**Background**
Owners of heavy caravans and boat trailers often have to place them where a car can't go. They need a battery-powered tracked trolley that goes under the drawbar, lifts it on a bracket and moves the trailer at a creep while the user walks beside it with a handset. We expect to sell 1,000 a year, as a middle-priced product.

**Goals**
- Move trailers of up to 2,500 kg, also up a 10% ramp 15 m long.
- Carry 350 kg on the bracket. One person raises it through 250 mm with at most 60 N of hand force, and it stays up when let go.
- Keep both tracks on the ground while the trailer pitches on a ramp or is lifted. The drawbar point is about 3 m from the trailer's axle.
- Travel at no more than 10 m/min, for 30 minutes on one charge.
- Stop when the key is released or the signal is lost, and hold on the ramp without power.

**Constraints**
- The bracket grips frame members 50 to 100 mm wide and up to 150 mm deep. It carries them with the underside anywhere from 570 to 750 mm above the ground.
- The trolley is at most 550 mm wide and 600 mm long.
- Total mass is at most 55 kg. It comes apart by hand, without tools, and no piece is over 40 kg.
- It is used outdoors on paving, gravel and grass, and is protected to IP65.
- We are a small maker of trailer equipment. We have saws, lathes, mills, presses, a brake and welding bays. Suppliers near us cast, forge, mould plastics and rubber, extrude, cut sheet, heat-treat, plate, paint, and build circuit boards and wiring.

# The design

**What the ramp and the drawbar ask**

1. **Pull.** A 10% slope plus 2% rolling resistance asks 2,500 × 9.81 × 0.12 = 2.9 kN. The ground carries (350 + 49) × 9.81 = 3.9 kN, so the tracks need a grip of 2.9 / 3.9 = 0.75. That is possible on dry paving, but only with the full load on the bracket.

2. **Tilt.** The ramp asks 5.7°. Lifting 250 mm on a 3 m drawbar asks another 4.8°. Together that is 10.5°, so I allow 12° each way.

**Where four motors fit in 550 mm**

3. **Motors inside the wheels.** A gearmotor with its brake is 142 mm long. Two back to back between two 144 mm tracks make 2 × 142 + 2 × 144 = 572 mm, which is too wide before any wall is added. With a motor in each wheel the body is only 108 mm wide between the wheels and the trolley 475 mm.

4. **Four driven wheels.** On a pitch radius of 57.5 mm the ramp needs 2,900 × 0.0575 / 4 = 42 N m at each wheel, plus about 2 N m of bush friction. Two motors would need 83 N m each. A 62 mm planetary gearmotor gives 22 N m continuously and 50 N m for three minutes. At 25 rpm it runs 2π × 0.0575 × 25 = 9 m/min.

5. **Weight kept off the gearbox.** The motor sits in a cup-shaped carrier screwed to the body. The wheel drum runs round the carrier on two 70 × 90 × 10 bearings. The motor's hexagon shaft floats in a hub with 0.25 mm of play, so it passes torque and no side load.

**A track without an adjuster**

6. **Stretch fit.** An adjuster would have to move a wheel together with its motor and seals. Instead the track's nylon ply is made 1% short. At 100 kN per unit strain each run carries 1 kN. The price is that wear can't be taken up, and the track must be pushed on over fitting cones. Nylon also creeps, and lengthens when wet, so the tension left after weeks outdoors must be measured before release.

7. **The outer bar is a strut.** Each wheel's outer stub runs in a bush housing whose nose bears in a 4 mm steel bar, so the bar holds the wheels apart. The trolley must not be loaded while a bar is off.

8. **Drive and support.** Forty-five drive lugs at 25.8 mm pitch run in drums with 14 flutes. Twelve acetal rollers on three through-axles carry the lower run between the wheels.

**A tower that swivels, tilts and lifts out**

9. **Ball joint.** With a plain vertical pivot, a 5.7° change of slope would hold one end of the 400 mm wheelbase 40 mm off the ground. A 36 mm steel ball in an acetal cup turns without end and tilts in every direction. The foot's coned underside meets the socket rim at 12°. Four hand knobs wedge a ring onto the ball. Backed out three turns, they release the tower.

10. **Base.** The socket's plate slides under the lips of the deck. A 20 mm key takes the pull: at the motors' limit of 4 × 50 / 0.0575 = 3.5 kN it bears on the deck over 3 mm, above its 0.5 mm chamfer, with 3,500 / (20 × 3) = 58 MPa.

11. **Socket position.** The socket stands over the middle of the wheelbase. If it stood 100 mm further ahead, pulling forward would be safe, but driving astern with 350 kg on the bracket the tail would lift at about 2.2 kN, short of the ramp's 2.9 kN. Under a lighter drawbar it would lift sooner. In the middle, with the ball 194 mm up, either end lifts only at 3.9 × 200 / 194 = 4.0 kN, above the motors' 3.5 kN, and under a lighter drawbar the tracks slip first. So the trolley pulls alike both ways.

12. **Four height settings.** The jack alone could cover the heights, but the tower also telescopes by 75 mm. With a frame at 750 mm, the highest setting leaves the jack tubes overlapping by 188 mm; the lowest leaves 113 mm.

**Lifting 350 kg with one hand**

13. **Screw jack.** A hydraulic ram can leak down. A greased Tr18 × 3 screw has a lead angle of 3.3° and locks itself. With friction of 0.12 it takes 5.2 N m, or 5.2 / 0.143 = 36 N at the grip. A handle on top would sweep over the drawbar, so a mitre pair turns the crank to the side away from the clamp.

14. **Jack tubes.** Wound out, the inner tube leaves the outer one 571 mm above the ball. The motors' limit bends it with 3,500 × 0.571 = 2.0 kN m. The 40 × 5 square section has a modulus of 6,760 mm³ and sees 296 MPa. That is too near the yield of S355, so this tube is quenched and tempered 42CrMo4.

15. **Clamp and coupling.** Two 8 mm plates with rubber liners and four M10 bolts grip the frame. The bolts go in the rows next to it. The bracket's milled shoe slides over a tongue on the tower and is held by a linch pin.

**Processes at 1,000 a year**

- Body and drums: aluminium extrusions. The deck channel, tray slots and flutes come with the section, and seats, holes and ends are machined.
- Motor carriers: 4,000 a year repay a die-casting tool. Bearing seats and bore are turned.
- Caps and side covers: moulded ASA, with draft. Tracks: moulded rubber.
- Plates: laser-cut steel. Arm: folded strip. Shoe: milled from quenched and tempered bar. The shoe and both jack tubes are welded with preheat, and their groups are tempered again, below the heat of the first tempering. Welded groups are plated afterwards.
- Ball, nut, foot and socket: turned. Jack screw: thread rolled, ends turned.

**Power and cables**

- A 14.8 V, 10 Ah pack feeds one controller with a bridge for each motor. The ramp takes 12.3 A a motor, or 4 × 12.3 × 12 / 14.8 = 40 A from the pack.
- The latching power button feeds the relays, so it cuts the drives and closes the brakes whatever the controller does. There is no separate emergency button, which is a miss: a red one must be added to that circuit, within reach from beside the trolley. On the panel or the deck a hand would have to pass a moving track. A place clear of the tracks and of the tower's swing, and a sealed way for the cable, are still to be worked out, so the model doesn't have this button.
- Motor leads pass through the body wall on the wheel axis, inside an O-ring. No cable crosses a moving joint or runs up the tower.

**Bought:** gearmotors, bearings, bushes, track ply, pack, switch, lamp, charging socket, aerial, vent, knobs, linch pin, two wheel wedges with tow cords (loose, and not in the model), seals and fasteners.

**Assembly**

1. Weld and plate the steel groups. Slide in the base plate, drop in the key and fit the deck screws.
2. Bond the axles into the body. Screw on the motors in their carriers, then fit the drums and circlips.
3. Add the inner rollers, tracks, outer rollers, outer flanges and bars. Spread the stubs until the bush housings seat, then add the covers.
4. Slide in the tray with battery and controller, plug in the motors, and close both end caps.
5. Seat the tower and turn in the knobs. Build the jack, slide it on and pin it.

**Service**

- With both end caps off, its two screws out and the motors, panels and aerial unplugged, the tray slides out at the front with battery and controller.
- A track comes off after its cover, bar, outer flanges and outer rollers.

**Check against the brief**

- 2,500 kg up 10%: torque met on paving, 50 N m against 44. On loose gravel or grass, at 4% rolling resistance, it is missed: 2,500 × 9.81 × 0.14 × 0.0575 / 4 + 2 = 51 N m. Such a ramp needs a winch: stronger gearmotors would also need a grip of 3.43 / 3.91 = 0.88, which loose ground can't be expected to give. Grip to be tested; missed with a light drawbar or on a slippery surface. Will the buyer accept that, or is a winch wanted?
- 15 m of ramp: to be tested. At an estimated 7 m/min, three minutes give 21 m.
- 350 kg carried: to be tested. The shoe's rounded grooves and the outer tube's mouth see an estimated 290 to 295 MPa at 2.9 kN, and S355 would reach yield if the motors reach 3.5 kN. Thicker walls would strike the clamp washers and the height nut, so both parts are made of the inner tube's steel, the shoe milled instead of folded. Its yield of about 650 MPa allows 650 / 1.5 = 433, against 295 × 3.5 / 2.9 = 356 at 3.5 kN. The test must take in the welds beside them. The clamp must also resist 2.9 × 0.73 = 2.1 kN m of turning on the frame.
- 250 mm lift: met by the jack's travel of 250 mm. Self-holding: met, a lead angle of 3.3° against a friction angle of 6.8°. 60 N: to be tested with the jack wound right out. The screw asks 36 N, which leaves 24 N for losses in gears and tubes.
- Tracks on the ground: met, 12° against 10.5°.
- Speed: to be tested. It is 9 m/min at the rated 25 rpm, but would be about 9 + (9 − 7) = 11 m/min without load. So the controller holds the motors to 25 rpm, downhill too. They have no speed sensor, so it reckons their speed from voltage and current. The trolley reaches 10 m/min at 10 / (2π × 0.0575) = 27.7 rpm, which leaves 2.7 rpm for the error in that.
- 30 minutes: met on level paving. At 9 N m a wheel each motor takes about 3 A and its brake 0.4 A, so the pack gives 4 × 3.4 × 12 / 14.8 = 11 A and lasts 60 × 10 / 11 = 55 minutes. Not shown on grass and gravel: an average above 20 A there would need a larger pack. Steady climbing, at 40 A, gives only 15 minutes.
- Stop on key release or lost signal: to be tested. The handset isn't in the model yet, and must be chosen to suit the controller's receiver.
- Hold without power: brake torque met, 54 N m a wheel against 2,500 × 9.81 × 0.1 × 0.0575 / 4 = 35. The grip that it needs, 2.45 / 3.9 = 0.63, is to be tested. With less, the trailer slides downhill, so two wedges come with the trolley. On the way up one is towed close behind the trailer's wheels on each side, and on the way down a helper walks with a hand on its parking brake. Both are to be tried on wet grass. The brief has only the user, so the buyer must say whether a helper can be asked for.
- Frames: met, 18 to 110 mm wide and 170 mm deep, against 50 to 100 and 150.
- Underside height: met, 516 to 841 mm against 570 to 750.
- Size: met, 475 × 540 mm against 550 × 600.
- Mass: met by the mass budget, 49.3 kg in all and about 35 kg for the trolley, against 55 and 40. To be weighed with the red button and the wedges, which have 55 − 49.3 = 5.7 kg left.
- Parting by hand: met, with knobs and linch pin.
- IP65: to be tested.
- Middle price: not costed; suppliers' prices must be gathered before release.

I hold back the release until the red stop button has its place and its cable, and the buyer has answered on the winch and the helper.

design.py (build123d, millimetres) builds the pieces and their assembly, and ends with product, the parts list, where each made piece names the folder of its shop programs. Its other words: bodies: what moves as one, the first standing still; joins: how the copies of a body hold; joints: a tree, each at 0 in the pose drawn; after: joints that move first; holds_by: the pair that keeps a setting, or hand, or load; stops: copies that meet at the end of a range; couples: gears, screws, belts and cables; rolls: how it runs on the floor; order: each copy with the way it comes from, and how far; show: about six seconds of the product at work; comes_out: pulls right out; along: threaded on before the wire is fixed; carries: the load of its use; yearly: how many are made in a year; spec: the ratings, loads, sizes and flows of such a product; turn: leaves its place by turning; drives: what moves each axis; tools: tool points with their payload; harnesses: wires and cables with their ends, holds and runs, cut to length. Part 1 of 3:

FILE: design.py
"""Tracked trailer mover (four wheel motors) with a telescopic tower and a hand-cranked lift bracket."""

import math

from build123d import *


# ---------------------------------------------------------------- sizes: threads and fits
PITCH = {3: 0.5, 4: 0.7, 5: 0.8, 6: 1, 8: 1.25, 10: 1.5, 16: 2}
CLEAR = {3: 3.4, 4: 4.5, 5: 5.5, 8: 9, 10: 10.5}
K6, N7 = 0.012, 0.03  # oversize of a k6 shaft up to 18, undersize of an N7 bore of 90
SUNK_HEAD = 2.24  # head of an ISO 10642 screw, in diameters

# ---------------------------------------------------------------- sizes: tracks and wheels
WHEEL_Y = 200  # half the wheelbase
TRACK_R = 70  # over the tread lugs, and the height of the axles
TRACK_X, TRACK_W = 139, 144
BELT_IN, CORD_R, BELT_OUT = 54, 57.5, 60
# The track is a stretch fit on fixed centres. Its nylon ply (100 kN for a strain of 1) is 1% short, which tensions each run with 1 kN, or 0.7 to 1.3 kN
# over its length's tolerance; a stone of 10 in the wheel adds 0.5 kN. It is soaped and pushed on over two fitting cones, which screw to the drums' ends.
PLY_W, PLY_T, PLY_STRETCH, PLY_RIB = 138, 1, 0.01, 1.5  # ribs of the mould's core carry the ply, and leave a groove between each two cogs
LUG_ROWS, FLUTES = 45, 14
LUG_PITCH = (4 * WHEEL_Y + 2 * math.pi * CORD_R) / LUG_ROWS
LUG_FOOT, LUG_TOP, LUG_END = 14, 8.5, 1.5
LUG_SPANS = [(-72, -22), (-11, 24), (36, 72)]  # from the inner edge outward; every third row is mirrored
COG_W, COG_H, COG_FOOT, COG_TOP = 40, 6, 11, 6.5  # drive lugs inside the belt
FLUTE_PLAY = 0.4
DRUM_L, DRUM_BORE = 145, 87
DRUM_X = TRACK_X - DRUM_L / 2
DRUM_SCREWS, DRUM_SCREW_R = 7, 49.5
DRUM_LEAD_IN = (1.2, 5)  # deep and long, for the track
DOWEL_D, DOWEL_L, DOWEL_DEPTH = 4, 12, 8.5
FLANGE_D, FLANGE_T, OUTER_FLANGE_T, FLANGE_HOLE = 126, 2.5, 4, 86
BEARING_ID, BEARING_OD, BEARING_W = 70, 90, 10  # 61814-2RS
BEARING_X = [DRUM_X, 185]
HUB_D, HUB_COLLAR, HUB_L, STUB_D = 46, 4, 24.5, 30

# ---------------------------------------------------------------- sizes: wheel motors
GEARBOX_D, GEARBOX_L, MOTOR_D, MOTOR_L = 62, 66, 58, 62
BRAKE_D, BRAKE_L = 40, 14  # on the rotor's tail
PILOT_D, PILOT_L, GEARBOX_SCREW_R, GEARBOX_THREAD = 40, 5, 26, 12
SHAFT_D, SHAFT_L, SHAFT_HEX, HEX_PLAY = 20, 30, 17, 0.25  # the greased hexagon floats in the hub: it passes torque, and no side load
CARRIER_D, CARRIER_FLANGE, CARRIER_L, CARRIER_END, CARRIER_BORE = 104, 6, 152.5, 6, 62.6
CARRIER_SCREW_R, CARRIER_CLOCK = 44.5, 30  # its screw pattern looks up toward the middle of the body
WALL_SCREWS = (-60, -30, 0, 30, 60)
LID_D, LID_RIM, LID_L, LID_NOSE, LID_BORE, LID_GROOVE, LEAD_HOLE = 68, 1.4, 8.5, 8, 12, 3.8, 16
LID_RECESS, LID_FLOOR = 48, 2.5  # takes the brake
LID_PLAY = 0.15  # at the lid's rim, so that the carrier's flange seats on the wall
CORD, SEAL_DEPTH, SEAL_W, BORE_SEAL = 2, 1.55, 2.7, 59  # O-rings, squeezed by 22%
WALL_SEAL, WALL_GLAND = 15, 18.8  # O-ring 15 x 2, squeezed by a quarter between the lid's nose and a counterbore of the wall
NOSE_LEAD_IN = (0.6, 2)  # deep and long, for that O-ring
GLAND_LEAD_IN, GLAND_ANGLE = 0.8, 30  # length and slope of the counterbore's chamfer
GLAND_DEPTH, GLAND_MOUTH = GLAND_LEAD_IN + SEAL_W, WALL_GLAND + 2 * GLAND_LEAD_IN * math.tan(math.radians(GLAND_ANGLE))

# ---------------------------------------------------------------- sizes: body
BODY_Y, BODY_X, BODY_WALL = 218, 54, 7  # half length, half width
BODY_Z, BODY_FLOOR = 39, 4  # height of the underside, and thickness of the floor
DECK_Z, DECK_T, CHANNEL_X, SLOT_X, SLOT_H = 163, 6, 39.5, 45, 5.3
WING_TOP, WING_UNDER, WING_X, WING_T = 173, 146, 92, 3.5
WING_CROWN = [(48.5, WING_TOP), (72, 165.5), (WING_X, 152)]
WING_GROOVES = 8
TRAY_Z, TRAY_T = 80, 2
CAP_SCREWS = [(51, 158), (49, 46.5)]
TRAY_SCREW = (37.5, 100)
GEARBOX_X = BODY_X + CARRIER_L - CARRIER_END

# ---------------------------------------------------------------- sizes: rollers, outer bars, side covers
AXLE_D, AXLE_THREAD, AXLE_YS = 20, 19, (-90, 0, 90)
ROLLER_D, ROLLER_W, ROLLER_HUB, ROLLER_XS = 76, 40, 44, (89, 183)
ROLLER_BORE = AXLE_D + 0.2  # reamed: on a threshold, 980 N press it with 1.1 MPa at 0.04 m/s
AXLE_Z = TRACK_R - BELT_IN + ROLLER_D / 2
SPACER_D, SPACER_WALL, END_PLAY = 25, 2, 0.4
BAR_X, BAR_T, BAR_R, BAR_ARM = 218, 4, 32, 45
STUB_BUSH = (STUB_D, 34, 16, 42)  # bore, seat, length, flange
HOUSING_D, HOUSING_L, HOUSING_FLANGE, HOUSING_T, HOUSING_SCREW_R = 43, 14, 64, 4, 27
# The bar is the strut that holds the wheels apart against the track: the nose of each bush housing bears on the inner side of its hole.
# A spreader between the two housings' bosses brings the stubs to their centres until the noses are home.
HOUSING_PLAY = 0.5  # the hole is that much wider all round, and lies that much further out
SHORT_SPACER = ROLLER_XS[0] - ROLLER_HUB / 2 - BODY_X - END_PLAY
LONG_SPACER = ROLLER_XS[1] - ROLLER_XS[0] - ROLLER_HUB - END_PLAY
TAB_Y, TAB_T, TAB_FLAT, TAB_WING, TAB_FLARE = 124, 2.5, 16, 8.5, 22
TAB_FOOT, TAB_NECK, TAB_TOP, TAB_SCREWS = 15, 53, 76, (22, 35)  # heights from the axle
COVER_R, COVER_H, COVER_WALL, COVER_FIELD = 49, 19.5, 2.5, 15
COVER_SCREWS = [(a * 92, b * 37) for a in (-1, 1) for b in (-1, 1)]
COVER_SEAT = 9

# ---------------------------------------------------------------- sizes: end caps (depths from the gasket)
GASKET_T, GASKET_GAP, GASKET_WINDOW, CAP_STOP = 3, 2, 87, 7  # closed-cell EPDM, squeezed by a third when the cap's four stops land
CAP_X, CAP_WALL, CAP_PROUD, CAP_DRAFT = 53.5, 2.5, 0.7, 1.5
CAP_DEPTH, CAP_CREST, CAP_R_ACROSS, CAP_R_UP = 48, 102, 170, 118
CAP_SEAT, CAP_POCKET, CAP_EDGE = 10, 12, 1.5
RECESS_X, GRILLE_T, GRILLE_SLOTS = 39, 4, 5
PANEL_W, PANEL_H, PANEL_T, PANEL_Z, PANEL_DEPTH, PANEL_SLOPE = 73, 52, 1, 157.5, 27, 11
BOSS_R, BOSS_L = 10.5, 35
BUTTON_AT, LAMP_AT, CHARGE_AT = (21, -37), (-23, -37), (-23, -14)  # from the middle of the panel's top edge
BUTTON_HOLE, LAMP_HOLE, CHARGE_HOLE = 16.2, 3.2, 12.2
VENT_HOLE, VENT_D, VENT_T = 4, 12.7, 0.3
AERIAL_D, AERIAL_L, AERIAL_AT = 5.5, 20, (0, -1, -1)  # its top end, in the boss

# ---------------------------------------------------------------- sizes: electrics
TRAY_X, TRAY_END, TRAY_NOTCH, TRAY_EAR = 46.3, 180, -190, (31.5, 42.5, 107)
BOARD_W, BOARD_L, BOARD_T, BOARD_Y, STANDOFF_L = 90, 170, 1.6, -113, 8
BOARD_HOLES = [(a * 40, y) for a in (-1, 1) for y in (-79, 0, 79)]
MOTOR_SOCKET, SOCKET_PEG = (22.5, 71), (6.3, 7.3)  # Mini-Fit Jr 2 x 4: the middle of its first row of pins, and its pegs from there
PACK_W, PACK_L, PACK_H, PACK_Y, PAD_T, PAD_GAP = 56, 140, 66, 105, 3, 2.2
STRAP_W, STRAP_T, STRAP_X, STRAP_SCREW_X = 40, 1.5, 42, 37
PACK_VOLTS, MOTOR_VOLTS, CLIMB_AMPS, LIMIT_AMPS, BRAKE_AMPS = 14.8, 12, 12.3, 14, 0.4
PACK_AMPS = round(4 * LIMIT_AMPS * MOTOR_VOLTS / PACK_VOLTS)
TERMINAL_PITCH = 6.5  # terminals of switch and socket
TIE_X, TIE_YS = 36, (25, 160)

# ---------------------------------------------------------------- sizes: tower (heights from the ball's centre)
TOWER_Y, BALL_Z = 0, 194
TOWER_POSE = (-3, 6.7, 4)
TILT = 12  # each way: a ramp of 10% takes 5.7, and the whole lift on a drawbar of 3 m 4.8
BASE_W, BASE_L, BASE_T, BASE_SCREW = 89, 120, 5, (44, 28)
DECK_KEY_D, DECK_KEY_DEPTH = 20, 3.5  # takes the pull from plate to deck, at 50 MPa
SOCKET_D, SOCKET_BORE, SOCKET_TOP, SOCKET_BLEND, KNOB_Z = 60, 50, 212, 4, 204
SOCKET_Z = DECK_Z + BASE_T
KNOB_D, KNOB_H, KNOB_STUD, KNOB_TIP = 25, 16.5, 10, 1  # threaded to its chamfer: three turns out it clears the ring, and three more still hold it
BALL_D, NECK_D, STUD_D, STUD_L, RING_GAP = 36, 22, 16, 22, 0.6
FOOT_D, FOOT_W, FOOT_TOP, FOOT_SPIGOT, FOOT_SCREW = 50, 21.4, 36, 12, (30, 215)
LOWER_D, LOWER_WALL, LOWER_TOP = 38, 4, 211
UPPER_D, UPPER_WALL, UPPER_W = 50.8, 4, 111
UPPER_RELIEF = 2.5  # at the lowest setting its mouth passes over the foot's 4 mm fillet
GUIDE_W, GUIDE_ANGLES = 118, (-70, 50, 170)
SLEEVE_D, SLEEVE_W, SLEEVE_TOP = 42.2, GUIDE_W + 2, 208
SETTING_W, SETTING_PITCH, SETTINGS = 197, 25, 4
TONGUE_W, TONGUE_T, TONGUE_Y, TONGUE_HEEL, TONGUE_NOSE = 289, 8, 40, -46, 88
TONGUE_TAPER, TAPER_R = 20, 95
HEEL_Y, LEAD_IN, NOSE_BEVEL, SIDE_BEVEL = 45, 3.5, 15, 25  # the heel stops the shoe over the pin's hole; bevels find it from 3.5 too high or low
EAR_R, EAR_T, PIN_X, PIN_HOLE, LOW_EAR_W, LOW_EAR_X = 12, 4, -53, 9, 277, -42

# ---------------------------------------------------------------- sizes: lift bracket
# The pull of 2.9 kN puts 10 kN on one lip, and 290 MPa into the round of its groove, so the shoe is milled from 42CrMo4. The lips pass a fillet of 6 round the tower's tube.
SHOE_T, SHOE_R, SHOE_Y, SHOE_LIP, SHOE_X = 6, 4.5, TONGUE_Y, 8, (-37, 39)
SHOE_TOP = TONGUE_W + TONGUE_T + SHOE_T
END_T, END_Y, END_W, END_TOP = 4, 51, 280, 318
HOOK_RISE = 4  # at the tower's lowest setting the hooks' tips pass over the height bolt and its nut
SOLE_T, SOLE_X, SOLE_Y = 8, (-32, 24), 37  # spreads the tube's moment to the shoe's edges
# Wound right out, the tubes overlap by 97. The motors' 3.5 kN then bend the inner tube with 296 MPa, 0.46 of its yield as quenched and tempered;
# 2.9 kN press on the outer tube's mouth with 20 kN, and bend its wall with 295 MPa, or 356 at 3.5 kN, so it is of the same steel.
INNER_A, INNER_WALL, INNER_TOP = 40, 5, 668
OUTER_A, OUTER_WALL, OUTER_W, OUTER_TOP, TUBE_R = 50, 4.7, 321, 670, 6
LIFT = 250
SCREW_D, SCREW_LEAD, JOURNAL_D, STOP_THREAD = 18, 3, 15, 13  # Tr18 x 3, greased like tubes, gears and ball; it locks at its 3.3 degrees, and lifts 350 kg with 36 N at the grip
STOP_D, STOP_T = 25, 5
NUT_L, NUT_SCREW_L, NUT_SCREW_ANGLES = 36, 8, (0, 90, 180, 270)  # the nut lies under the thrust bearing, inside the tube
PLATE_T, PLATE_SPIGOT, THRUST_D, THRUST_H, THRUST_WASHER = 8, 20, 28, 9, 2.5  # bearing plate, 51102 and its washer
SHOULDER_W = OUTER_TOP - PLATE_T - THRUST_H - THRUST_WASHER
NUT_W = SHOULDER_W - 4.5 - NUT_L
SCREW_W = NUT_W - LIFT
CASE_A, CASE_WALL, CASE_L = 70, 4, 56
CRANK_W = OUTER_TOP + CASE_A / 2
MODULE, TEETH, FACE, BACKLASH = 3, 12, 8, 0.3
GEAR_BACK, GEAR_HUB, GEAR_HUB_L, GEAR_PIN, PIN_D = 30, 25, 8, 4.5, 4
ROD_D, CRANK_X, CRANK_R, CRANK_BEND, CRANK_TAIL = 10, -64, 143, 12, 36
GRIP_X, GRIP_L, GRIP_D, GRIP_NOSE, GRIP_RUN, GRIP_THREAD = -74, 80, 24, 19, 71, 11
KEEP_PIN_X = 27.7
GEAR_CAP_H, GEAR_CAP_WALL, GEAR_CAP_PLUG, GEAR_CAP_SCREW, GEAR_CAP_BOSS = 5, 2.5, 6, (23.5, -12), 18.5
JAW_T, JAW_Y, JAW_TOP, LINER_T, LINER_W, OPENING = 8, 50, 587, 4, 380, 98
HOLE_Y, HOLE_W, HOLE_PITCH, HOLE_ROWS, HOLE_D = 36, 392, 16.5, 12, 10.5
LINER_HOLE = 9.8  # the rubber grips the bolts while the clamp is empty
FIXED_X = OUTER_A / 2
LOOSE_X = FIXED_X + JAW_T + 2 * LINER_T + OPENING
LOOSE_BEND, LOOSE_FOOT = 15, 46
ARM_T, ARM_Y, ARM_LIP, ARM_TOP, ARM_END = 5, 37, 12, 323, 187
GUSSET_L, GUSSET_H = 35, 54
WIDEST_FRAME, JAW_TRAVEL = 110, 80.1  # the loose plate closes until it meets the gusset
# The bolts go into the rows next to the frame, where the plates bear a squeeze of 38 kN.
CLAMP_BOLT_L = 150  # grade 10.9; one length for all frames, which on the widest still fills its nut

UP = (Align.CENTER, Align.CENTER, Align.MIN)
DOWN = (Align.CENTER, Align.CENTER, Align.MAX)
SUB = Mode.SUBTRACT


# ---------------------------------------------------------------- helpers
def polar(r, angle):
    return r * math.cos(math.radians(angle)), r * math.sin(math.radians(angle))


def outline(points, plane=Plane.XY):
    """A closed sketch through points; a third number is the radius of the arc that ends there (+ clockwise)."""
    with BuildSketch(plane) as sketch:
        with BuildLine():
            for a, b in zip(points, [*points[1:], points[0][:2]]):
                if len(b) == 3:
                    RadiusArc(a[:2], b[:2], b[2])
                else:
                    Line(a[:2], b)
        make_face()
    face = sketch.sketch.face()
    return face if face.normal_at().dot(plane.z_dir) > 0 else -face


def turned(profile):
    """Revolves an outline of (radius, z) about Z."""
    revolve(outline(profile, Plane.XZ), Axis.Z)


def bit(at, along, d, depth, sink=0):
    """The room of a hole from at, with a 90 degree countersink if it has one."""
    mouth = [(sink / 2, 0), (d / 2, (sink - d) / 2)] if sink else [(d / 2, 0)]
    with BuildPart() as room:
        turned([(0, 0), *mouth, (d / 2, depth), (0, depth)])
    return Plane(at, z_dir=along) * room.part


def blind_thread(at, along, d, depth):
    """The room of a blind thread, drilled three pitches deeper."""
    core, floor = d - PITCH[d], depth + 3 * PITCH[d]
    with BuildPart() as room:
        turned([(0, 0), (d / 2, 0), (d / 2, depth), (core / 2, depth), (core / 2, floor), (0, floor + 0.18 * core)])
    return Plane(at, z_dir=along) * room.part


def drill(at, along, d, depth, sink=0):
    add(bit(at, along, d, depth, sink), mode=SUB)


def tap(at, along, d, depth):
    add(blind_thread(at, along, d, depth), mode=SUB)


def radial(r, angle, z):
    """Place and direction of a hole that runs in toward Z."""
    return (*polar(r, angle), z), (*polar(-1, angle), 0)


def ring(bore, d, h):
    with BuildPart() as part:
        Cylinder(d / 2, h, align=UP)
        Cylinder(bore / 2, h, align=UP, mode=SUB)
    return part.part


def square_tube(a, wall, plane):
    with BuildSketch(plane) as section:
        RectangleRounded(a, a, TUBE_R)
        RectangleRounded(a - 2 * wall, a - 2 * wall, TUBE_R - wall, mode=SUB)
    return section.sketch


# ---------------------------------------------------------------- crawler: body and end caps
def carrier_screws(end):
    """(y, z) of the screws that hold a motor carrier to the wall."""
    return [(end * (WHEEL_Y - u), TRACK_R + v) for u, v in (polar(CARRIER_SCREW_R, CARRIER_CLOCK + a) for a in WALL_SCREWS)]


BASE_SCREWS = [(a * BASE_SCREW[0], TOWER_Y + b * BASE_SCREW[1]) for a in (-1, 1) for b in (-1, 1)]


def body_face(half_width, grow, saddle, lift=0):
    """The outline that body, gasket and cap share: a narrow box under two crowned wings."""
    crown = [(x + grow * k / 2, z + grow) for k, (x, z) in enumerate(WING_CROWN)]
    low, under = BODY_Z + lift, WING_UNDER - grow
    with BuildSketch() as sketch:
        with BuildLine():
            Polyline(crown[0], (CHANNEL_X - grow, crown[0][1]), (CHANNEL_X - grow, saddle), (0, saddle), (0, low), (half_width, low), (half_width, under), (crown[2][0], under), crown[2])
            ThreePointArc(*crown)
        make_face()
        fillet([v for v in sketch.vertices() if v.X > half_width - 1], 2)
        mirror(about=Plane.YZ)
    return sketch.sketch.face()


def body_section():
    inside, floor, ceiling = BODY_X - BODY_WALL, BODY_Z + BODY_FLOOR, DECK_Z - DECK_T
    slot, bead = (TRAY_Z, TRAY_Z + TRAY_T + 0.5), (TRAY_SCREW[0] - 4, TRAY_SCREW[1] - 4, TRAY_SCREW[1] + 4)
    room = [(inside - 3, floor), (inside - 3, floor + 7), (inside, floor + 10), (inside, slot[0] - 3), (inside - 4, slot[0] - 3), (inside - 4, slot[0]), (inside, slot[0]),
            (inside, slot[1]), (inside - 4, slot[1]), (inside - 4, slot[1] + 3), (inside, slot[1] + 3), (inside, bead[1]), (bead[0], bead[1]), (bead[0], bead[2]), (inside, bead[2]),
            (inside, ceiling - 12), (inside - 7, ceiling - 7), (inside - 11, ceiling)]
    crown = Edge.make_three_point_arc(*WING_CROWN)
    grooves = [crown @ (0.42 + 0.074 * k) for k in range(WING_GROOVES)]
    with BuildSketch() as wing_room:
        with Locations(crown.arc_center):
            Circle(crown.radius - WING_T)
        with Locations((BODY_X + 3, WING_UNDER + WING_T)):
            Rectangle(29, 30, align=(Align.MIN, Align.MIN), mode=Mode.INTERSECT)
        fillet(wing_room.vertices(), 1)
    with BuildSketch() as section:
        add(body_face(BODY_X, 0, DECK_Z))
        with Locations((0, DECK_Z + SLOT_H / 2)):
            Rectangle(2 * SLOT_X, SLOT_H, mode=SUB)
        with BuildSketch(mode=SUB) as hollow:
            Polygon(*room, *[(-x, z) for x, z in room[::-1]], align=None)
            fillet(hollow.vertices(), 0.45)
        add(wing_room.sketch, mode=SUB)
        mirror(wing_room.sketch, Plane.YZ, mode=SUB)
        with Locations(*[(s * p.X, p.Y) for p in grooves for s in (-1, 1)]):
            Circle(0.8, mode=SUB)
    return section.sketch.face()


END_THREADS = [(s * x, end, z) for s in (-1, 1) for end in (-1, 1) for x, z in CAP_SCREWS + [TRAY_SCREW] * (end < 0)]
AXLE_SEAT, PORT_DEPTH, DECK_DEPTH = AXLE_D + 0.05, 11, 7.5


def wall_gland(at, along):
    """The room of the wall's O-ring."""
    with BuildPart() as room:
        turned([(0, 0), (GLAND_MOUTH / 2, 0), (WALL_GLAND / 2, GLAND_LEAD_IN), (WALL_GLAND / 2, GLAND_DEPTH), (0, GLAND_DEPTH)])
    return Plane(at, z_dir=along) * room.part


def make_body():
    holes = [bit((-BODY_X, y, AXLE_Z), (1, 0, 0), AXLE_SEAT, 2 * BODY_X) for y in AXLE_YS]
    holes += [blind_thread((x, end * BODY_Y, z), (0, -end, 0), 4, PORT_DEPTH) for x, end, z in END_THREADS]
    holes += [blind_thread((x, y, DECK_Z), (0, 0, -1), 4, DECK_DEPTH) for x, y in BASE_SCREWS]
    holes.append(bit((0, TOWER_Y, DECK_Z), (0, 0, -1), DECK_KEY_D, DECK_KEY_DEPTH))
    mouths = [bit((x, y, WING_TOP), (0, 0, -1), CLEAR[4], WING_TOP - DECK_Z) for x, y in BASE_SCREWS]
    for s in (-1, 1):
        mouths += [bit((s * BODY_X, y, AXLE_Z), (-s, 0, 0), AXLE_D - 1, 2, sink=AXLE_D + 1) for y in AXLE_YS]
        for end in (-1, 1):
            holes += [bit((s * BODY_X, y, z), (-s, 0, 0), 5, BODY_WALL + 4) for y, z in carrier_screws(end)]
            holes.append(bit((s * BODY_X, end * WHEEL_Y, TRACK_R), (-s, 0, 0), LEAD_HOLE, BODY_WALL + 5))
            mouths.append(wall_gland((s * BODY_X, end * WHEEL_Y, TRACK_R), (-s, 0, 0)))
    with BuildPart() as body:
        extrude(Plane.XZ * body_section(), BODY_Y, both=True)
        add(holes, mode=SUB)
        add(mouths, mode=SUB)
    return body.part


PANEL = Plane((0, PANEL_Z, PANEL_DEPTH), x_dir=(1, 0, 0), z_dir=(0, *polar(1, 90 - PANEL_SLOPE)))  # the recess's floor, on the cap
AERIAL = PANEL.location * Pos(AERIAL_AT) * Rot(90, 0, 0)


def cap_dome(under):
    """All that lies behind the cap's bulging front, or behind a face that much under it."""
    crest, r = CAP_DEPTH - under, CAP_R_UP - under
    reach, sag = r * math.sin(math.radians(45)), r * (1 - math.cos(math.radians(45)))
    axis = Axis((0, 0, CAP_DEPTH - CAP_R_ACROSS), (0, 1, 0))
    rib = outline([(CAP_CREST - reach, -20), (CAP_CREST - reach, crest - sag), (CAP_CREST + reach, crest - sag, r), (CAP_CREST + reach, -20)], Plane.YZ)
    with BuildPart() as dome:
        revolve(rib.rotate(axis, -50), axis, 100)
    return dome.part


def boss_profile(grow):
    """Half of the aerial's boss, on the panel."""
    r, tip = BOSS_R + grow, BOSS_L + grow
    return [(0, 12), (r, 12), (r, 0), (4 + grow, 2.6 - BOSS_L - 0.4 * grow, 85 + grow), (0, -tip, 4.4 + grow)]


def cap_recess(wall):
    """The panel's recess and the shelf above it, with the boss left standing."""
    shelf, sill = DECK_Z - 0.5 - wall, PANEL_Z - PANEL_H - 1.5 - wall
    floor = lambda z: (z, PANEL_DEPTH + (PANEL_Z - z) * math.tan(math.radians(PANEL_SLOPE)) - wall / math.cos(math.radians(PANEL_SLOPE)))
    back, front = -1 if wall else GRILLE_T, CAP_DEPTH + 5
    with BuildPart() as recess:
        extrude(outline([floor(sill), floor(shelf + 3), (shelf + 3, front), (sill - 9, front)], Plane.YZ), 50, both=True)
        revolve(outline(boss_profile(-wall), PANEL.offset(-wall - 0.5)), Axis(PANEL.offset(-wall - 0.5).origin, PANEL.y_dir), mode=SUB)
        extrude(outline([(shelf, back), (WING_TOP + 9, back), (WING_TOP + 9, front), (shelf - 0.06 * (front - back), front)], Plane.YZ), 50, both=True)
        x = RECESS_X + wall
        extrude(outline([(-x + 1, -2), (x - 1, -2), (x + 0.5, front), (-x - 0.5, front)], Plane.XZ), -200, mode=Mode.INTERSECT)
    return recess.part


def cap_form(wall):
    """The cap's outside, or with a wall the room inside it."""
    (top_x, top_z), (low_x, low_z) = CAP_SCREWS
    with BuildPart() as form:
        for depth in (0, CAP_DEPTH + 1):
            lean = depth * math.tan(math.radians(CAP_DRAFT))
            with BuildSketch(Plane.XY.offset(depth)):
                add(cap_opening(wall + lean) if wall else body_face(CAP_X - lean, CAP_PROUD - lean, WING_TOP - 1 - lean, lean))
        loft(ruled=True)
        add(cap_dome(wall), mode=Mode.INTERSECT)
        if not wall:
            fillet(form.faces().sort_by(Axis.Z)[-1].edges(), CAP_EDGE)
        add(cap_recess(wall), mode=SUB)
        for s in (-1, 1):
            with Locations((s * top_x, top_z, CAP_SEAT - wall)):
                Cone(CAP_POCKET / 2 - 0.7 + wall, CAP_POCKET / 2 + 0.7 + wall, 40, align=UP, mode=SUB)
            with BuildSketch(Plane.XY.offset(CAP_SEAT - wall)):  # scallop for the lower screw
                with Locations((s * (low_x + 5.5), low_z - 7)):
                    RectangleRounded(20 + 2 * wall, 24 + 2 * wall, 5 + wall)
            extrude(amount=40, taper=-4, mode=SUB)
            with BuildSketch(Plane.XY.offset(CAP_SEAT - wall)):  # finger notch beside the panel
                with Locations((s * (CAP_X + 7.5), 126)):
                    Circle(12 + wall)
            extrude(amount=40, taper=-4, mode=SUB)
    return form.part


def cap_opening(wall):
    """The outline of the cap's hollow."""
    crown = Edge.make_three_point_arc(*WING_CROWN)
    r, centre = crown.radius + CAP_PROUD - wall, crown.arc_center
    root, tip = ((x, centre.Y + math.sqrt(r * r - (x - centre.X) ** 2)) for x in (RECESS_X - 2, WING_X - wall))
    x, low, under = CAP_X - wall, BODY_Z + wall, WING_UNDER - CAP_PROUD + wall
    return outline([(x, low), (x, under), (tip[0], under), tip, (*root, -r), (-root[0], root[1]), (-tip[0], tip[1], -r), (-tip[0], under), (-x, under), (-x, low)])


def cap_room():
    """The hollow of the cap round its four screw posts, the aerial's saddle and the ribs that press the gasket round the deck's slots."""
    x, z, rib = SLOT_X + 1.5, DECK_Z - 1.5, 2
    seat = (AERIAL * Pos(0, 0, AERIAL_L / 3)).position
    with BuildPart() as saddle:
        with BuildSketch(Plane.XY.offset(seat.Z + 0.5)), Locations((0, seat.Y)):
            Rectangle(2 * BOSS_R - CAP_WALL, rib)
        extrude(amount=BOSS_R, taper=-1)
        with Locations(AERIAL):
            Cylinder(AERIAL_D / 2 + 0.03, AERIAL_L, align=UP, mode=SUB)
    with BuildPart() as room:
        add(cap_form(CAP_WALL))
        add(saddle.part, mode=SUB)
        for at, size in (((x - 4, z), (8, rib)), ((x, z + 6), (rib, 12 + rib))):
            with BuildSketch(), Locations(at, (-at[0], at[1])):
                Rectangle(*size)
            extrude(amount=CAP_DEPTH, taper=-0.6, mode=SUB)
        with Locations(*[(s * x, z) for x, z in CAP_SCREWS for s in (-1, 1)]):
            Cone(5.2, 5.4, CAP_SEAT, align=UP, mode=SUB)
    return room.part


def cap_skin():
    """The cap's outside, with all that is sunk into it or runs through it."""
    slot = 2 * (RECESS_X - 1.5) / GRILLE_SLOTS
    with BuildPart() as steps:
        with Locations(*[(0, z, 20) for z in (56, 72, 88)]):
            Box(2 * RECESS_X, 7, CAP_DEPTH, align=UP)
        add(cap_dome(0.8), mode=SUB)
    with BuildPart() as skin:
        add(cap_form(0))
        add(steps.part, mode=SUB)
        with BuildSketch():  # the deck drains through these
            with Locations((0, DECK_Z + 3.5)), GridLocations(slot, 1, GRILLE_SLOTS, 1):
                RectangleRounded(slot - 2, 4.5, 1)
        extrude(amount=GRILLE_T + 1, taper=-2, mode=SUB)
        with Locations(*[(s * x, z) for x, z in CAP_SCREWS for s in (-1, 1)]):
            Cylinder(CAP_STOP / 2, GASKET_GAP, align=DOWN)
            Cylinder(CLEAR[4] / 2, GASKET_GAP, align=DOWN, mode=SUB)
            Cone(CLEAR[4] / 2, CLEAR[4] / 2 + 0.15, CAP_SEAT + 1, align=UP, mode=SUB)
        for at, d in ((BUTTON_AT, BUTTON_HOLE), (LAMP_AT, LAMP_HOLE + 1.6), (CHARGE_AT, CHARGE_HOLE)):
            with Locations(PANEL.from_local_coords((*at, -CAP_WALL / 2))):
                Cone(d / 2 + 0.2, d / 2 + 0.4, 8, mode=SUB)
    return skin.part


def make_end_cap():
    with BuildPart() as cap:
        add(cap_skin())
        add(cap_room(), mode=SUB)
    return cap.part


def make_cap_gasket():
    with BuildPart() as gasket:
        with BuildSketch():
            add(body_face(BODY_X, 0, DECK_Z))
            with Locations((0, (BODY_Z + DECK_Z) / 2)):
                RectangleRounded(GASKET_WINDOW, DECK_Z - BODY_Z - 2 * DECK_T, 4, mode=SUB)
            with Locations(*[(s * x, z) for x, z in CAP_SCREWS for s in (-1, 1)]):
                Circle(CAP_STOP / 2 - 0.5, mode=SUB)
        extrude(amount=GASKET_T, dir=(0, 0, 1))
    return gasket.part


def panel(*holes):
    with BuildPart() as plate:
        with BuildSketch():
            with Locations((0, -PANEL_H / 2)):
                RectangleRounded(PANEL_W, PANEL_H, 1.5)
            notch = outline(boss_profile(0.3))
            add(notch, mode=SUB)
            mirror(notch, Plane.YZ, mode=SUB)
            for at, d in holes:
                with Locations(at):
                    Circle(d / 2, mode=SUB)
        extrude(amount=PANEL_T)
    return plate.part


def make_front_panel():
    return panel((BUTTON_AT, BUTTON_HOLE), (LAMP_AT, LAMP_HOLE))


def make_rear_panel():
    return panel((CHARGE_AT, CHARGE_HOLE), (BUTTON_AT, VENT_HOLE))


# ---------------------------------------------------------------- crawler: wheel drives (Z points outboard)
SEAT_Z = [x - BODY_X for x in BEARING_X]
CLIP_GROOVE, CLIP_SLOT = 67, 2.65  # DIN 471, 70
SEAT_R = BEARING_ID / 2 - 0.01  # g6: the inner rings stand still, and slide on by hand
SEAT_RELIEF = [(SEAT_R, SEAT_Z[1] - 1), (SEAT_R - 0.4, SEAT_Z[1] - 3), (SEAT_R - 0.4, SEAT_Z[0] + BEARING_W + 3), (SEAT_R, SEAT_Z[0] + BEARING_W + 1)]
CARRIER_OUTSIDE = [(SEAT_R - 1, CARRIER_L), (SEAT_R, CARRIER_L - 1), (SEAT_R, SEAT_Z[0]), (SEAT_R + 2, SEAT_Z[0]), (SEAT_R + 2, CARRIER_FLANGE + 1), (SEAT_R + 3, CARRIER_FLANGE, -1),
                   (CARRIER_D / 2 - 0.5, CARRIER_FLANGE), (CARRIER_D / 2, CARRIER_FLANGE - 0.5), (CARRIER_D / 2, 0)]
CARRIER_INSIDE = [(LID_D / 2 + 0.2, 0), (LID_D / 2 + 0.2, LID_RIM + LID_PLAY), (CARRIER_BORE / 2 + 0.6, LID_RIM + LID_PLAY), (CARRIER_BORE / 2, LID_GROOVE - 0.6), (CARRIER_BORE / 2, CARRIER_L - CARRIER_END),
                  (PILOT_D / 2 + 0.5, CARRIER_L - CARRIER_END), (PILOT_D / 2, CARRIER_L - CARRIER_END + 0.5), (PILOT_D / 2, CARRIER_L)]
GEARBOX_SCREWS = [polar(GEARBOX_SCREW_R, 45 + 90 * k) for k in range(4)]


def make_motor_carrier():
    with BuildPart() as carrier:
        turned(CARRIER_OUTSIDE[:2] + SEAT_RELIEF + CARRIER_OUTSIDE[2:] + CARRIER_INSIDE)
        with Locations((0, 0, SEAT_Z[1] + BEARING_W)):
            add(ring(CLIP_GROOVE, BEARING_OD, CLIP_SLOT), mode=SUB)
        for a in WALL_SCREWS:
            drill((*polar(CARRIER_SCREW_R, a), CARRIER_FLANGE), (0, 0, -1), CLEAR[5], CARRIER_FLANGE, sink=SUNK_HEAD * 5)
        for at in GEARBOX_SCREWS:
            drill((*at, CARRIER_L), (0, 0, -1), CLEAR[5], CARRIER_END, sink=SUNK_HEAD * 5)
    return carrier.part


PLUG_R, NOSE_R = CARRIER_BORE / 2 - 0.15, LEAD_HOLE / 2 - 0.08
LID_OUTSIDE = [(PLUG_R - 0.5, LID_L), (PLUG_R, LID_L - 0.5), (PLUG_R, LID_RIM), (LID_D / 2, LID_RIM), (LID_D / 2, 0)]
LID_BACK = [(NOSE_R, 0), (NOSE_R, NOSE_LEAD_IN[1] - LID_NOSE), (NOSE_R - NOSE_LEAD_IN[0], -LID_NOSE)]
LID_INSIDE = [(LID_BORE / 2 + 1, -LID_NOSE), (LID_BORE / 2, 1 - LID_NOSE, 1), (LID_BORE / 2, LID_FLOOR - 1), (LID_BORE / 2 + 1, LID_FLOOR, 1),
              (LID_RECESS / 2 - 1, LID_FLOOR), (LID_RECESS / 2, LID_FLOOR + 1), (LID_RECESS / 2, LID_L)]


def make_carrier_lid():
    """Plugs the carrier where it overhangs the body; its nose centres it in the wall, and is the bush of the motor's lead."""
    with BuildPart() as lid:
        turned(LID_OUTSIDE + LID_BACK + LID_INSIDE)
        with Locations((0, 0, LID_GROOVE)):
            add(ring(CARRIER_BORE - 2 * SEAL_DEPTH, LID_D, SEAL_W), mode=SUB)
    return lid.part


DRUM_HOLES = [polar(DRUM_SCREW_R, 180 / FLUTES + 360 / DRUM_SCREWS * k) for k in range(DRUM_SCREWS)]
DOWEL_HOLES = [polar(DRUM_SCREW_R, 360 / FLUTES * (k + 0.5)) for k in (1, 7)]  # they centre the outer flange, and let it go on one way only
DOWEL_SEAT, DOWEL_SLIP, DOWEL_DRILL = DOWEL_D - 0.02, DOWEL_D + 0.04, DOWEL_D - 0.2
DRUM_NOSE = [(BELT_IN - DRUM_LEAD_IN[0], DRUM_L), (BELT_IN + DRUM_LEAD_IN[0] / 2, DRUM_L - 1.5 * DRUM_LEAD_IN[1])]
DRUM_SEATS = [BEARING_W, DRUM_X + DRUM_L - BEARING_X[1]]  # depths from the inner and the outer end


def drum_seat(depth):
    """A bearing seat of the drum, by depth from its end face."""
    r = (BEARING_OD - N7) / 2
    return [(r + 0.5, 0), (r, 0.5), (r, depth), (DRUM_BORE / 2 - 1, depth)]


def drum_section():
    flare = (COG_FOOT - COG_TOP) / 2 / COG_H
    root, half = BELT_IN - COG_H - FLUTE_PLAY, COG_TOP / 2 + FLUTE_PLAY
    with BuildSketch() as section:
        Circle(BELT_IN)
        with PolarLocations(root, FLUTES):
            Polygon((0, -half), (8, -half - 8 * flare), (8, half + 8 * flare), (0, half), align=None, mode=SUB)
        fillet(section.vertices(), 0.8)
        Circle(DRUM_BORE / 2, mode=SUB)
    return section.sketch.face()


def make_wheel_drum():
    with BuildPart() as drum:
        extrude(drum_section(), DRUM_L)
        for z, way, depth in ((0, 1, DRUM_SEATS[0]), (DRUM_L, -1, DRUM_SEATS[1])):
            revolve(outline([(r, z + way * d) for r, d in [(DRUM_BORE / 2 - 1, 0), *drum_seat(depth)]], Plane.XZ), Axis.Z, mode=SUB)
            add([blind_thread((*at, z), (0, 0, way), 4, PORT_DEPTH) for at in DRUM_HOLES], mode=SUB)
        revolve(outline([*DRUM_NOSE, (DRUM_NOSE[1][0], DRUM_L)], Plane.XZ), Axis.Z, mode=SUB)
        for at in DOWEL_HOLES:
            drill((*at, DRUM_L), (0, 0, -1), DOWEL_DRILL, DOWEL_DEPTH + 1)
            drill((*at, DRUM_L), (0, 0, -1), DOWEL_SEAT, DOWEL_DEPTH)
    return drum.part


def wheel_flange(hole, t):
    with BuildPart() as flange:
        with BuildSketch():
            Circle(FLANGE_D / 2)
            Circle(hole / 2, mode=SUB)
            with Locations(*DRUM_HOLES):
                Circle(CLEAR[4] / 2, mode=SUB)
        extrude(amount=t)
    return flange.part


def make_inner_flange():
    return wheel_flange(FLANGE_HOLE, FLANGE_T)


def make_outer_flange():
    with BuildPart() as flange:
        add(wheel_flange(STUB_D + 0.3, OUTER_FLANGE_T))
        for at in DRUM_HOLES:
            drill((*at, OUTER_FLANGE_T), (0, 0, -1), CLEAR[4], OUTER_FLANGE_T, sink=SUNK_HEAD * 4)
        for at in DOWEL_HOLES:
            drill((*at, 0), (0, 0, 1), DOWEL_SLIP, OUTER_FLANGE_T)
    return flange.part


STUB_R = STUB_D / 2 - 0.02  # f7 in its bush
HUB_OUTSIDE = [(STUB_R - 1, HUB_L), (STUB_R, HUB_L - 1), (STUB_R, HUB_COLLAR), (HUB_D / 2, HUB_COLLAR), (HUB_D / 2, 0)]
HUB_HEX = SHAFT_HEX + HEX_PLAY
HUB_INSIDE = [(SHAFT_HEX / 2 + 2, 0), (SHAFT_HEX / 2, 2), (SHAFT_HEX / 2, HUB_L)]


def make_drive_hub():
    with BuildPart() as hub:
        turned(HUB_OUTSIDE + HUB_INSIDE)
        with BuildSketch():
            RegularPolygon(HUB_HEX / 2, 6, major_radius=False)
        extrude(amount=HUB_L, mode=SUB)
    return hub.part


def track_station(row):
    """Where a row of lugs stands: x of the point that it turns about, and the angle at which it points outward."""
    s, turn = (row * LUG_PITCH + WHEEL_Y) % (LUG_ROWS * LUG_PITCH), math.pi * CORD_R
    for way, angle in ((1, 90), (-1, -90)):
        if s < 2 * WHEEL_Y + turn:
            return way * min(s - WHEEL_Y, WHEEL_Y), angle - math.degrees(max(s - 2 * WHEEL_Y, 0) / CORD_R)
        s -= 2 * WHEEL_Y + turn


def lug(foot_r, top_r, foot, top, z0, z1):
    """A tapered block that stands along X; an end at the belt's edge stays square."""
    ends = [z if abs(z) == TRACK_W / 2 else z + way * LUG_END for z, way in ((z0, 1), (z1, -1))]
    with BuildPart() as block:
        for r, w, (a, b) in ((foot_r, foot, (z0, z1)), (top_r, top, ends)):
            with BuildSketch(Plane.YZ.offset(r)), Locations((0, (a + b) / 2)):
                Rectangle(w, b - a)
        loft(ruled=True)
    return block.part


TRACK_ROWS = [Pos(x, 0) * Rot(0, 0, angle) for x, angle in map(track_station, range(LUG_ROWS))]


def band(inside, outside, width):
    """A layer of the track."""
    with BuildPart() as loop:
        with BuildSketch(Plane.XY.offset(-width / 2)):
            SlotCenterToCenter(2 * WHEEL_Y, 2 * outside)
            SlotCenterToCenter(2 * WHEEL_Y, 2 * inside, mode=SUB)
        extrude(amount=width)
    return loop.part


def make_cord_ply():
    return band(CORD_R - PLY_T / 2, CORD_R + PLY_T / 2, PLY_W)


def track_skin():
    rows = [[lug(BELT_OUT - 0.6, TRACK_R, LUG_FOOT, LUG_TOP, *sorted((way * a, way * b))) for a, b in LUG_SPANS] for way in (1, -1)]
    cog = lug(BELT_IN + 0.1, BELT_IN - COG_H, COG_FOOT, COG_TOP, -COG_W / 2, COG_W / 2)
    with BuildSketch() as grooves:
        with Locations(*[Pos(x, 0) * Rot(0, 0, angle) * Pos(BELT_IN, 0) for x, angle in (track_station(k + 0.5) for k in range(LUG_ROWS))]):
            Rectangle(2 * (CORD_R - BELT_IN), PLY_RIB)
        SlotCenterToCenter(2 * WHEEL_Y, 2 * CORD_R - PLY_T, mode=Mode.INTERSECT)
    with BuildPart() as track:
        add(band(BELT_IN, BELT_OUT, TRACK_W))
        extrude(grooves.sketch, TRACK_W / 2, both=True, mode=SUB)
        add([place * block for k, place in enumerate(TRACK_ROWS) for block in (cog, *rows[k % 3 == 0])])
    return track.part


def make_track():
    with BuildPart() as track:
        add(track_skin())
        add(make_cord_ply(), mode=SUB)
    return track.part


# ---------------------------------------------------------------- crawler: rollers, bars and covers
def make_roller_axle():
    with BuildPart() as axle:
        Cylinder(AXLE_D / 2, 2 * BAR_X)
        chamfer(axle.edges().filter_by(GeomType.CIRCLE), 1)
        for s in (-1, 1):
            tap((0, 0, s * BAR_X), (0, 0, -s), 8, AXLE_THREAD)
    return axle.part


def moulded_roller():
    """Rim, web, hub and eight ribs, drafted both ways from the web."""
    bore, rim, w, hub = ROLLER_BORE / 2, ROLLER_D / 2, ROLLER_W / 2, ROLLER_HUB / 2
    with BuildPart() as roller:
        turned([(bore - 0.4, 0), (rim, 0), (rim - 0.2, w - 1), (rim - 1.2, w), (rim - 3.1, w), (rim - 3.4, 2), (rim - 3.9, 1.5), (bore + 3.9, 1.5), (bore + 3.4, 2), (bore + 3.1, hub),
                (bore + 0.7, hub), (bore - 0.2, hub - 0.9)])
        rib = outline([(-1.3, 1), (1.3, 1), (1, w - 2), (-1, w - 2)], Plane.YZ.offset(bore + 2))
        for k in range(8):
            extrude(rib.rotate(Axis.Z, 45 * k + 22.5), rim - bore - 4)
        mirror(about=Plane.XY)
    return roller.part


def make_road_roller():
    with BuildPart() as roller:
        add(moulded_roller())
        Cylinder(ROLLER_BORE / 2, ROLLER_HUB, mode=SUB)
    return roller.part


def make_short_spacer():
    return ring(SPACER_D - 2 * SPACER_WALL, SPACER_D, SHORT_SPACER)


def make_long_spacer():
    return ring(SPACER_D - 2 * SPACER_WALL, SPACER_D, LONG_SPACER)


TAB_HOLES = [(s * TAB_Y, z) for s in (-1, 1) for z in TAB_SCREWS]
HOUSING_SCREWS = [polar(HOUSING_SCREW_R, 45 + 90 * k) for k in range(4)]
HOUSING_THREADS = [(e * WHEEL_Y + u, v) for e in (-1, 1) for u, v in HOUSING_SCREWS]
HOUSING_FACE, HOUSING_HOLE = BAR_T + HOUSING_T, 5 + 2 * HOUSING_PLAY
HOUSING_NOSE = [(HOUSING_D / 2 - 0.5, 0), (HOUSING_D / 2, 0.5), (HOUSING_D / 2, BAR_T), (HOUSING_FLANGE / 2, BAR_T)]
HOUSING_BOSS = [(HOUSING_D / 2 - 0.5, HOUSING_L), (HOUSING_D / 2, HOUSING_L - 0.5), (HOUSING_D / 2, HOUSING_FACE), (HOUSING_FLANGE / 2, HOUSING_FACE)]
HOUSING_INSIDE = [(STUB_BUSH[1] / 2 + 0.6, 0), (STUB_BUSH[1] / 2, 0.6), (STUB_BUSH[1] / 2, HOUSING_L)]


def make_bush_housing():
    with BuildPart() as housing:
        turned(HOUSING_NOSE + HOUSING_BOSS[::-1] + HOUSING_INSIDE[::-1])
        for at in HOUSING_SCREWS:
            drill((*at, BAR_T), (0, 0, 1), HOUSING_HOLE, HOUSING_T)
    return housing.part


def make_outer_bar():
    with BuildPart() as bar:
        with BuildSketch() as flat:
            SlotCenterToCenter(2 * WHEEL_Y, 2 * BAR_R)
            with GridLocations(TAB_Y + COVER_SCREWS[-1][0], 1, 2, 1):
                Rectangle(TAB_Y - COVER_SCREWS[-1][0] + 16, 2 * BAR_ARM)
            fillet([v for v in flat.vertices() if abs(v.X) < WHEEL_Y - 1], 4)
            for d, places in ((HOUSING_D + 2 * HOUSING_PLAY, [(e * (WHEEL_Y + HOUSING_PLAY), 0) for e in (-1, 1)]), (CLEAR[8], [(y, AXLE_Z - TRACK_R) for y in AXLE_YS]),
                              (4, COVER_SCREWS + TAB_HOLES), (5, HOUSING_THREADS)):
                with Locations(*places):
                    Circle(d / 2, mode=SUB)
        extrude(amount=BAR_T)
    return bar.part


def make_guide_tab():
    """Keeps the track's upper run on its wheels; both edges are flared away from it."""
    half, t = TAB_FLAT / 2, TAB_T
    bent = lambda r, run: tuple(Vector(half, 2 * t) + Vector(polar(r, TAB_FLARE - 90)) + Vector(polar(run, TAB_FLARE)))[:2]
    with BuildPart() as tab:
        wing = [(0, 0), (half, 0), (*bent(2 * t, 0), -2 * t), bent(2 * t, TAB_WING), bent(t, TAB_WING), bent(t, 0), (half, t, t), (0, t)]
        extrude(outline(wing, Plane.XZ.offset(-TAB_TOP)), TAB_TOP - TAB_NECK)
        mirror(about=Plane.YZ)
        with BuildSketch():
            with Locations((0, (TAB_FOOT + TAB_TOP) / 2)):
                RectangleRounded(TAB_FLAT, TAB_TOP - TAB_FOOT, 2)
            with Locations(*[(0, z) for z in TAB_SCREWS]):
                Circle(CLEAR[4] / 2, mode=SUB)
        extrude(amount=t)
    return tab.part


def cover_form(wall):
    """The side cover's outside (a stepped rim, a dome and a sunk field), or with a wall the room inside it."""
    r, h = COVER_R - wall, COVER_H - wall
    rim = [(r - 0.2, 6), (r - 1.2, 7, -1), (r - 3.5, 7), (r - 3.7, 8.5), (r - 4.7, 9.5, -1), (r - 6, 9.5)] if not wall else [(r - 0.15, 4.5), (r - 3.2, 4.5), (r - 3.4, 6.3)]
    field = [(COVER_FIELD + 1, h, -46), (COVER_FIELD, h - 1)] if not wall else [(COVER_FIELD + 2.5, h - 0.25, -44), (COVER_FIELD + 0.5, h - 1)]
    profile = [(0, 0), (r, 0), *rim, *field, (0, h - 1)]
    with BuildPart() as form:
        extrude(outline(profile, Plane.YZ), WHEEL_Y)
        mirror(about=Plane.XZ)
        revolve(outline([(-p[0], p[1], *[-q for q in p[2:]]) for p in profile], Plane.YZ.offset(WHEEL_Y)), Axis((WHEEL_Y, 0, 0), (0, 0, 1)), 180)
        with BuildSketch():  # the pocket in front of each guide tab
            with Locations((TAB_Y, COVER_R - 4)):
                RectangleRounded(36 - 2 * wall, 14 - 2 * wall, 3.5 - wall)
        extrude(amount=10.5 - wall, taper=2)
        mirror(about=Plane.YZ)
        with Locations(*[(x, y, COVER_SEAT - wall) for x, y in COVER_SCREWS]):
            Cone(4.6 + wall, 5.1 + wall, 14, align=UP, mode=SUB)
        with Locations(*[(x, y, BAR_T) for x, y in COVER_SCREWS]):
            Cone(CLEAR[4] / 2 + wall, CLEAR[4] / 2 + wall + 0.1, COVER_SEAT - BAR_T, align=UP, mode=SUB)
        if wall:  # a post at each end rests on the bush's housing, and keeps the rim off the wheel
            with Locations(*[(e * (WHEEL_Y + HOUSING_SCREW_R), 0, HOUSING_FACE) for e in (-1, 1)]):
                Cone(1.5, 1.7, COVER_H - HOUSING_FACE, align=UP, mode=SUB)
    return form.part


def make_side_cover():
    with BuildPart() as cover:
        add(cover_form(0))
        add(cover_form(COVER_WALL), mode=SUB)
    return cover.part


# ---------------------------------------------------------------- crawler: electrics
def make_tray():
    """Slides in the body's slots; its two ears are screwed to the front end."""
    (x0, x1, top), t = TRAY_EAR, TRAY_T
    root = -BODY_Y + t
    with BuildPart() as tray:
        with BuildSketch():
            with Locations((0, (root + TRAY_END) / 2)):
                Rectangle(2 * TRAY_X, TRAY_END - root)
            with Locations((0, root)):
                RectangleRounded(2 * x0, 2 * (TRAY_NOTCH - root), 8, mode=SUB)
                with GridLocations(2 * x1 + 10, 1, 2, 1):
                    RectangleRounded(10, 16, 2, mode=SUB)
            with Locations(*[(x, BOARD_Y + y) for x, y in BOARD_HOLES]):
                Circle(4.2 / 2, mode=SUB)
            with Locations((-STRAP_SCREW_X, PACK_Y), (STRAP_SCREW_X, PACK_Y)):
                Circle(CLEAR[4] / 2, mode=SUB)
            with Locations(*[(s * TIE_X + u, y) for s in (-1, 1) for u in (-4, 4) for y in TIE_YS]):
                SlotOverall(7, 3, rotation=90, mode=SUB)
        extrude(amount=t)
        ear = [(root, 0), (root - 2 * t, 2 * t, 2 * t), (root - 2 * t, top - TRAY_Z), (root - t, top - TRAY_Z), (root - t, 2 * t), (root, t, -t)]
        for s in (-1, 1):
            extrude(outline(ear, Plane.YZ.offset(s * x0)), s * (x1 - x0))
            drill((s * TRAY_SCREW[0], -BODY_Y, TRAY_SCREW[1] - TRAY_Z), (0, -1, 0), CLEAR[4], t)
    return tray.part

STRAP_IN, STRAP_H = PACK_W / 2 + 1, PACK_H + PAD_GAP


def make_battery_strap():
    t, x, h = STRAP_T, STRAP_IN, STRAP_H
    with BuildPart() as strap:
        half = [(0, h), (x - t, h), (x, h - t, t), (x, 2 * t), (x + 2 * t, 0, -2 * t), (STRAP_X, 0), (STRAP_X, t), (x + 2 * t, t), (x + t, 2 * t, t), (x + t, h - t), (x - t, h + t, -2 * t), (0, h + t)]
        extrude(outline(half, Plane.XZ), STRAP_W / 2, both=True)
        drill((STRAP_SCREW_X, 0, 0), (0, 0, 1), CLEAR[4], t)
        mirror(about=Plane.YZ)
    return strap.part


def make_battery_pad():
    with BuildPart() as pad:
        with BuildSketch():
            RectangleRounded(PACK_W - 4, PACK_L - 4, 4)
        extrude(amount=PAD_T)
    return pad.part


def make_controller():
    with BuildPart() as board:
        with BuildSketch():
            Rectangle(BOARD_W, BOARD_L)
            with Locations(*BOARD_HOLES):
                Circle(3.2 / 2, mode=SUB)
            with GridLocations(2 * MOTOR_SOCKET[0], 2 * (MOTOR_SOCKET[1] + SOCKET_PEG[1]), 2, 2), GridLocations(2 * SOCKET_PEG[0], 1, 2, 1):
                Circle(3 / 2, mode=SUB)
        extrude(amount=BOARD_T)
    return board.part


# ---------------------------------------------------------------- tower
def make_base_plate():
    """Slides under the lips of the deck; four screws stand in its notches, and the deck key in its hole takes the pull off them."""
    with BuildPart() as plate:
        with BuildSketch():
            RectangleRounded(BASE_W, BASE_L, 2)
            with GridLocations(2 * BASE_SCREW[0] + 4, 2 * BASE_SCREW[1], 2, 2):
                SlotCenterToCenter(4, 5, mode=SUB)
            Circle(DECK_KEY_D / 2 + 0.1, mode=SUB)
        extrude(amount=BASE_T)
    return plate.part


DECK_KEY_R, DECK_KEY_L = DECK_KEY_D / 2 - 0.02, DECK_KEY_DEPTH + BASE_T - 0.1
DECK_KEY_OUTSIDE = [(DECK_KEY_R - 0.5, 0), (DECK_KEY_R, 0.5), (DECK_KEY_R, DECK_KEY_L)]


def make_deck_key():
    with BuildPart() as key:
        turned([(0, 0), *DECK_KEY_OUTSIDE, (0, DECK_KEY_L)])
    return key.part


SOCKET_H = SOCKET_TOP - SOCKET_Z
KNOB_ANGLES, KNOB_R = (0, 90, 180, 270), SOCKET_D / 2 + 0.5
SOCKET_OUTSIDE = [(SOCKET_D / 2 - 0.6, SOCKET_H), (SOCKET_D / 2, SOCKET_H - 0.6), (SOCKET_D / 2, SOCKET_BLEND + 1), (SOCKET_D / 2 + SOCKET_BLEND, 1, -2 * SOCKET_BLEND), (SOCKET_D / 2 + SOCKET_BLEND, 0)]
SOCKET_INSIDE = [(SOCKET_BORE / 2 + 0.6, SOCKET_H), (SOCKET_BORE / 2, SOCKET_H - 0.6), (SOCKET_BORE / 2, 0)]


def make_socket():
    with BuildPart() as socket:
        turned(SOCKET_OUTSIDE + SOCKET_INSIDE[::-1])
        for angle in KNOB_ANGLES:
            drill(*radial(SOCKET_D / 2, angle, KNOB_Z - SOCKET_Z), 10, 8)
    return socket.part


def on_ball(r, side, ball=BALL_D / 2):
    """The point of a ball's outline at radius r, above (1) or below (-1) its centre."""
    return r, side * math.sqrt(ball**2 - r**2)


INSERT_R, CUP_FLOOR, RING_TOP, SEAT_BALL = SOCKET_BORE / 2 - 0.15, SOCKET_Z - BALL_Z, 17.5, BALL_D / 2 + 0.01
CUP_OUTSIDE = [(INSERT_R - 1, CUP_FLOOR), (INSERT_R, CUP_FLOOR + 1), (INSERT_R, -RING_GAP)]
CUP_INSIDE = [(math.sqrt(SEAT_BALL**2 - RING_GAP**2), -RING_GAP), (*on_ball(6, -1, SEAT_BALL), SEAT_BALL), (6, CUP_FLOOR)]
RING_OUTSIDE = [(INSERT_R - 1, 0), (INSERT_R, 1), (INSERT_R, RING_TOP - 0.5), (INSERT_R - 0.5, RING_TOP)]
RING_INSIDE = [(16.5, RING_TOP), on_ball(14.5, 1, SEAT_BALL), (SEAT_BALL, 0, SEAT_BALL)]
# The knobs' chamfers bear on a ramp in the ring's groove and wedge it onto the ball: 1.5 N m on each hold tower and bracket where they are set.
TIP_R, TIP_Z = KNOB_R - KNOB_STUD, KNOB_Z - BALL_Z - 5
RING_GROOVE = [(INSERT_R, TIP_Z - 0.5), (TIP_R + KNOB_TIP + 0.5, TIP_Z - 0.5), (TIP_R - 0.5, TIP_Z + KNOB_TIP + 0.5), (TIP_R - 0.5, TIP_Z + 10.5), (INSERT_R, TIP_Z + 10.5)]


def make_ball_cup():
    with BuildPart() as cup:
        turned(CUP_OUTSIDE + CUP_INSIDE)
    return cup.part


def make_ball_ring():
    with BuildPart() as keeper:
        turned(RING_OUTSIDE[:2] + RING_GROOVE + RING_OUTSIDE[2:] + RING_INSIDE)
    return keeper.part


STUD_TOP = FOOT_W + STUD_L
STUD_SHANK = [(STUD_D / 2 - 1.5, STUD_TOP), (STUD_D / 2, STUD_TOP - 1.5), (STUD_D / 2, FOOT_W), (NECK_D / 2, FOOT_W), on_ball(NECK_D / 2, 1), (BALL_D / 2, 0, BALL_D / 2)]
STUD_POLE = on_ball(4, -1)
NECK_FLATS, NECK_FLAT_L = 19, 6


def make_ball_stud():
    with BuildPart() as stud:
        turned([(0, STUD_TOP), *STUD_SHANK, (*STUD_POLE, BALL_D / 2), (0, STUD_POLE[1])])
        with Locations((0, 0, FOOT_W)), GridLocations(NECK_FLATS + 4, 1, 2, 1):
            Box(4, NECK_D, NECK_FLAT_L, align=DOWN, mode=SUB)
    return stud.part


SPIGOT_R, SPIGOT_TOP = LOWER_D / 2 - LOWER_WALL - 0.15, FOOT_TOP + FOOT_SPIGOT
# The foot's underside is a cone, which at full tilt lies flat on the socket's rim.
FOOT_FLAT_R = (FOOT_W * math.cos(math.radians(TILT)) - SOCKET_TOP + BALL_Z) / math.sin(math.radians(TILT))
FOOT_CONE = [(FOOT_FLAT_R, FOOT_W), (FOOT_D / 2, FOOT_W + (FOOT_D / 2 - FOOT_FLAT_R) * math.tan(math.radians(TILT)))]
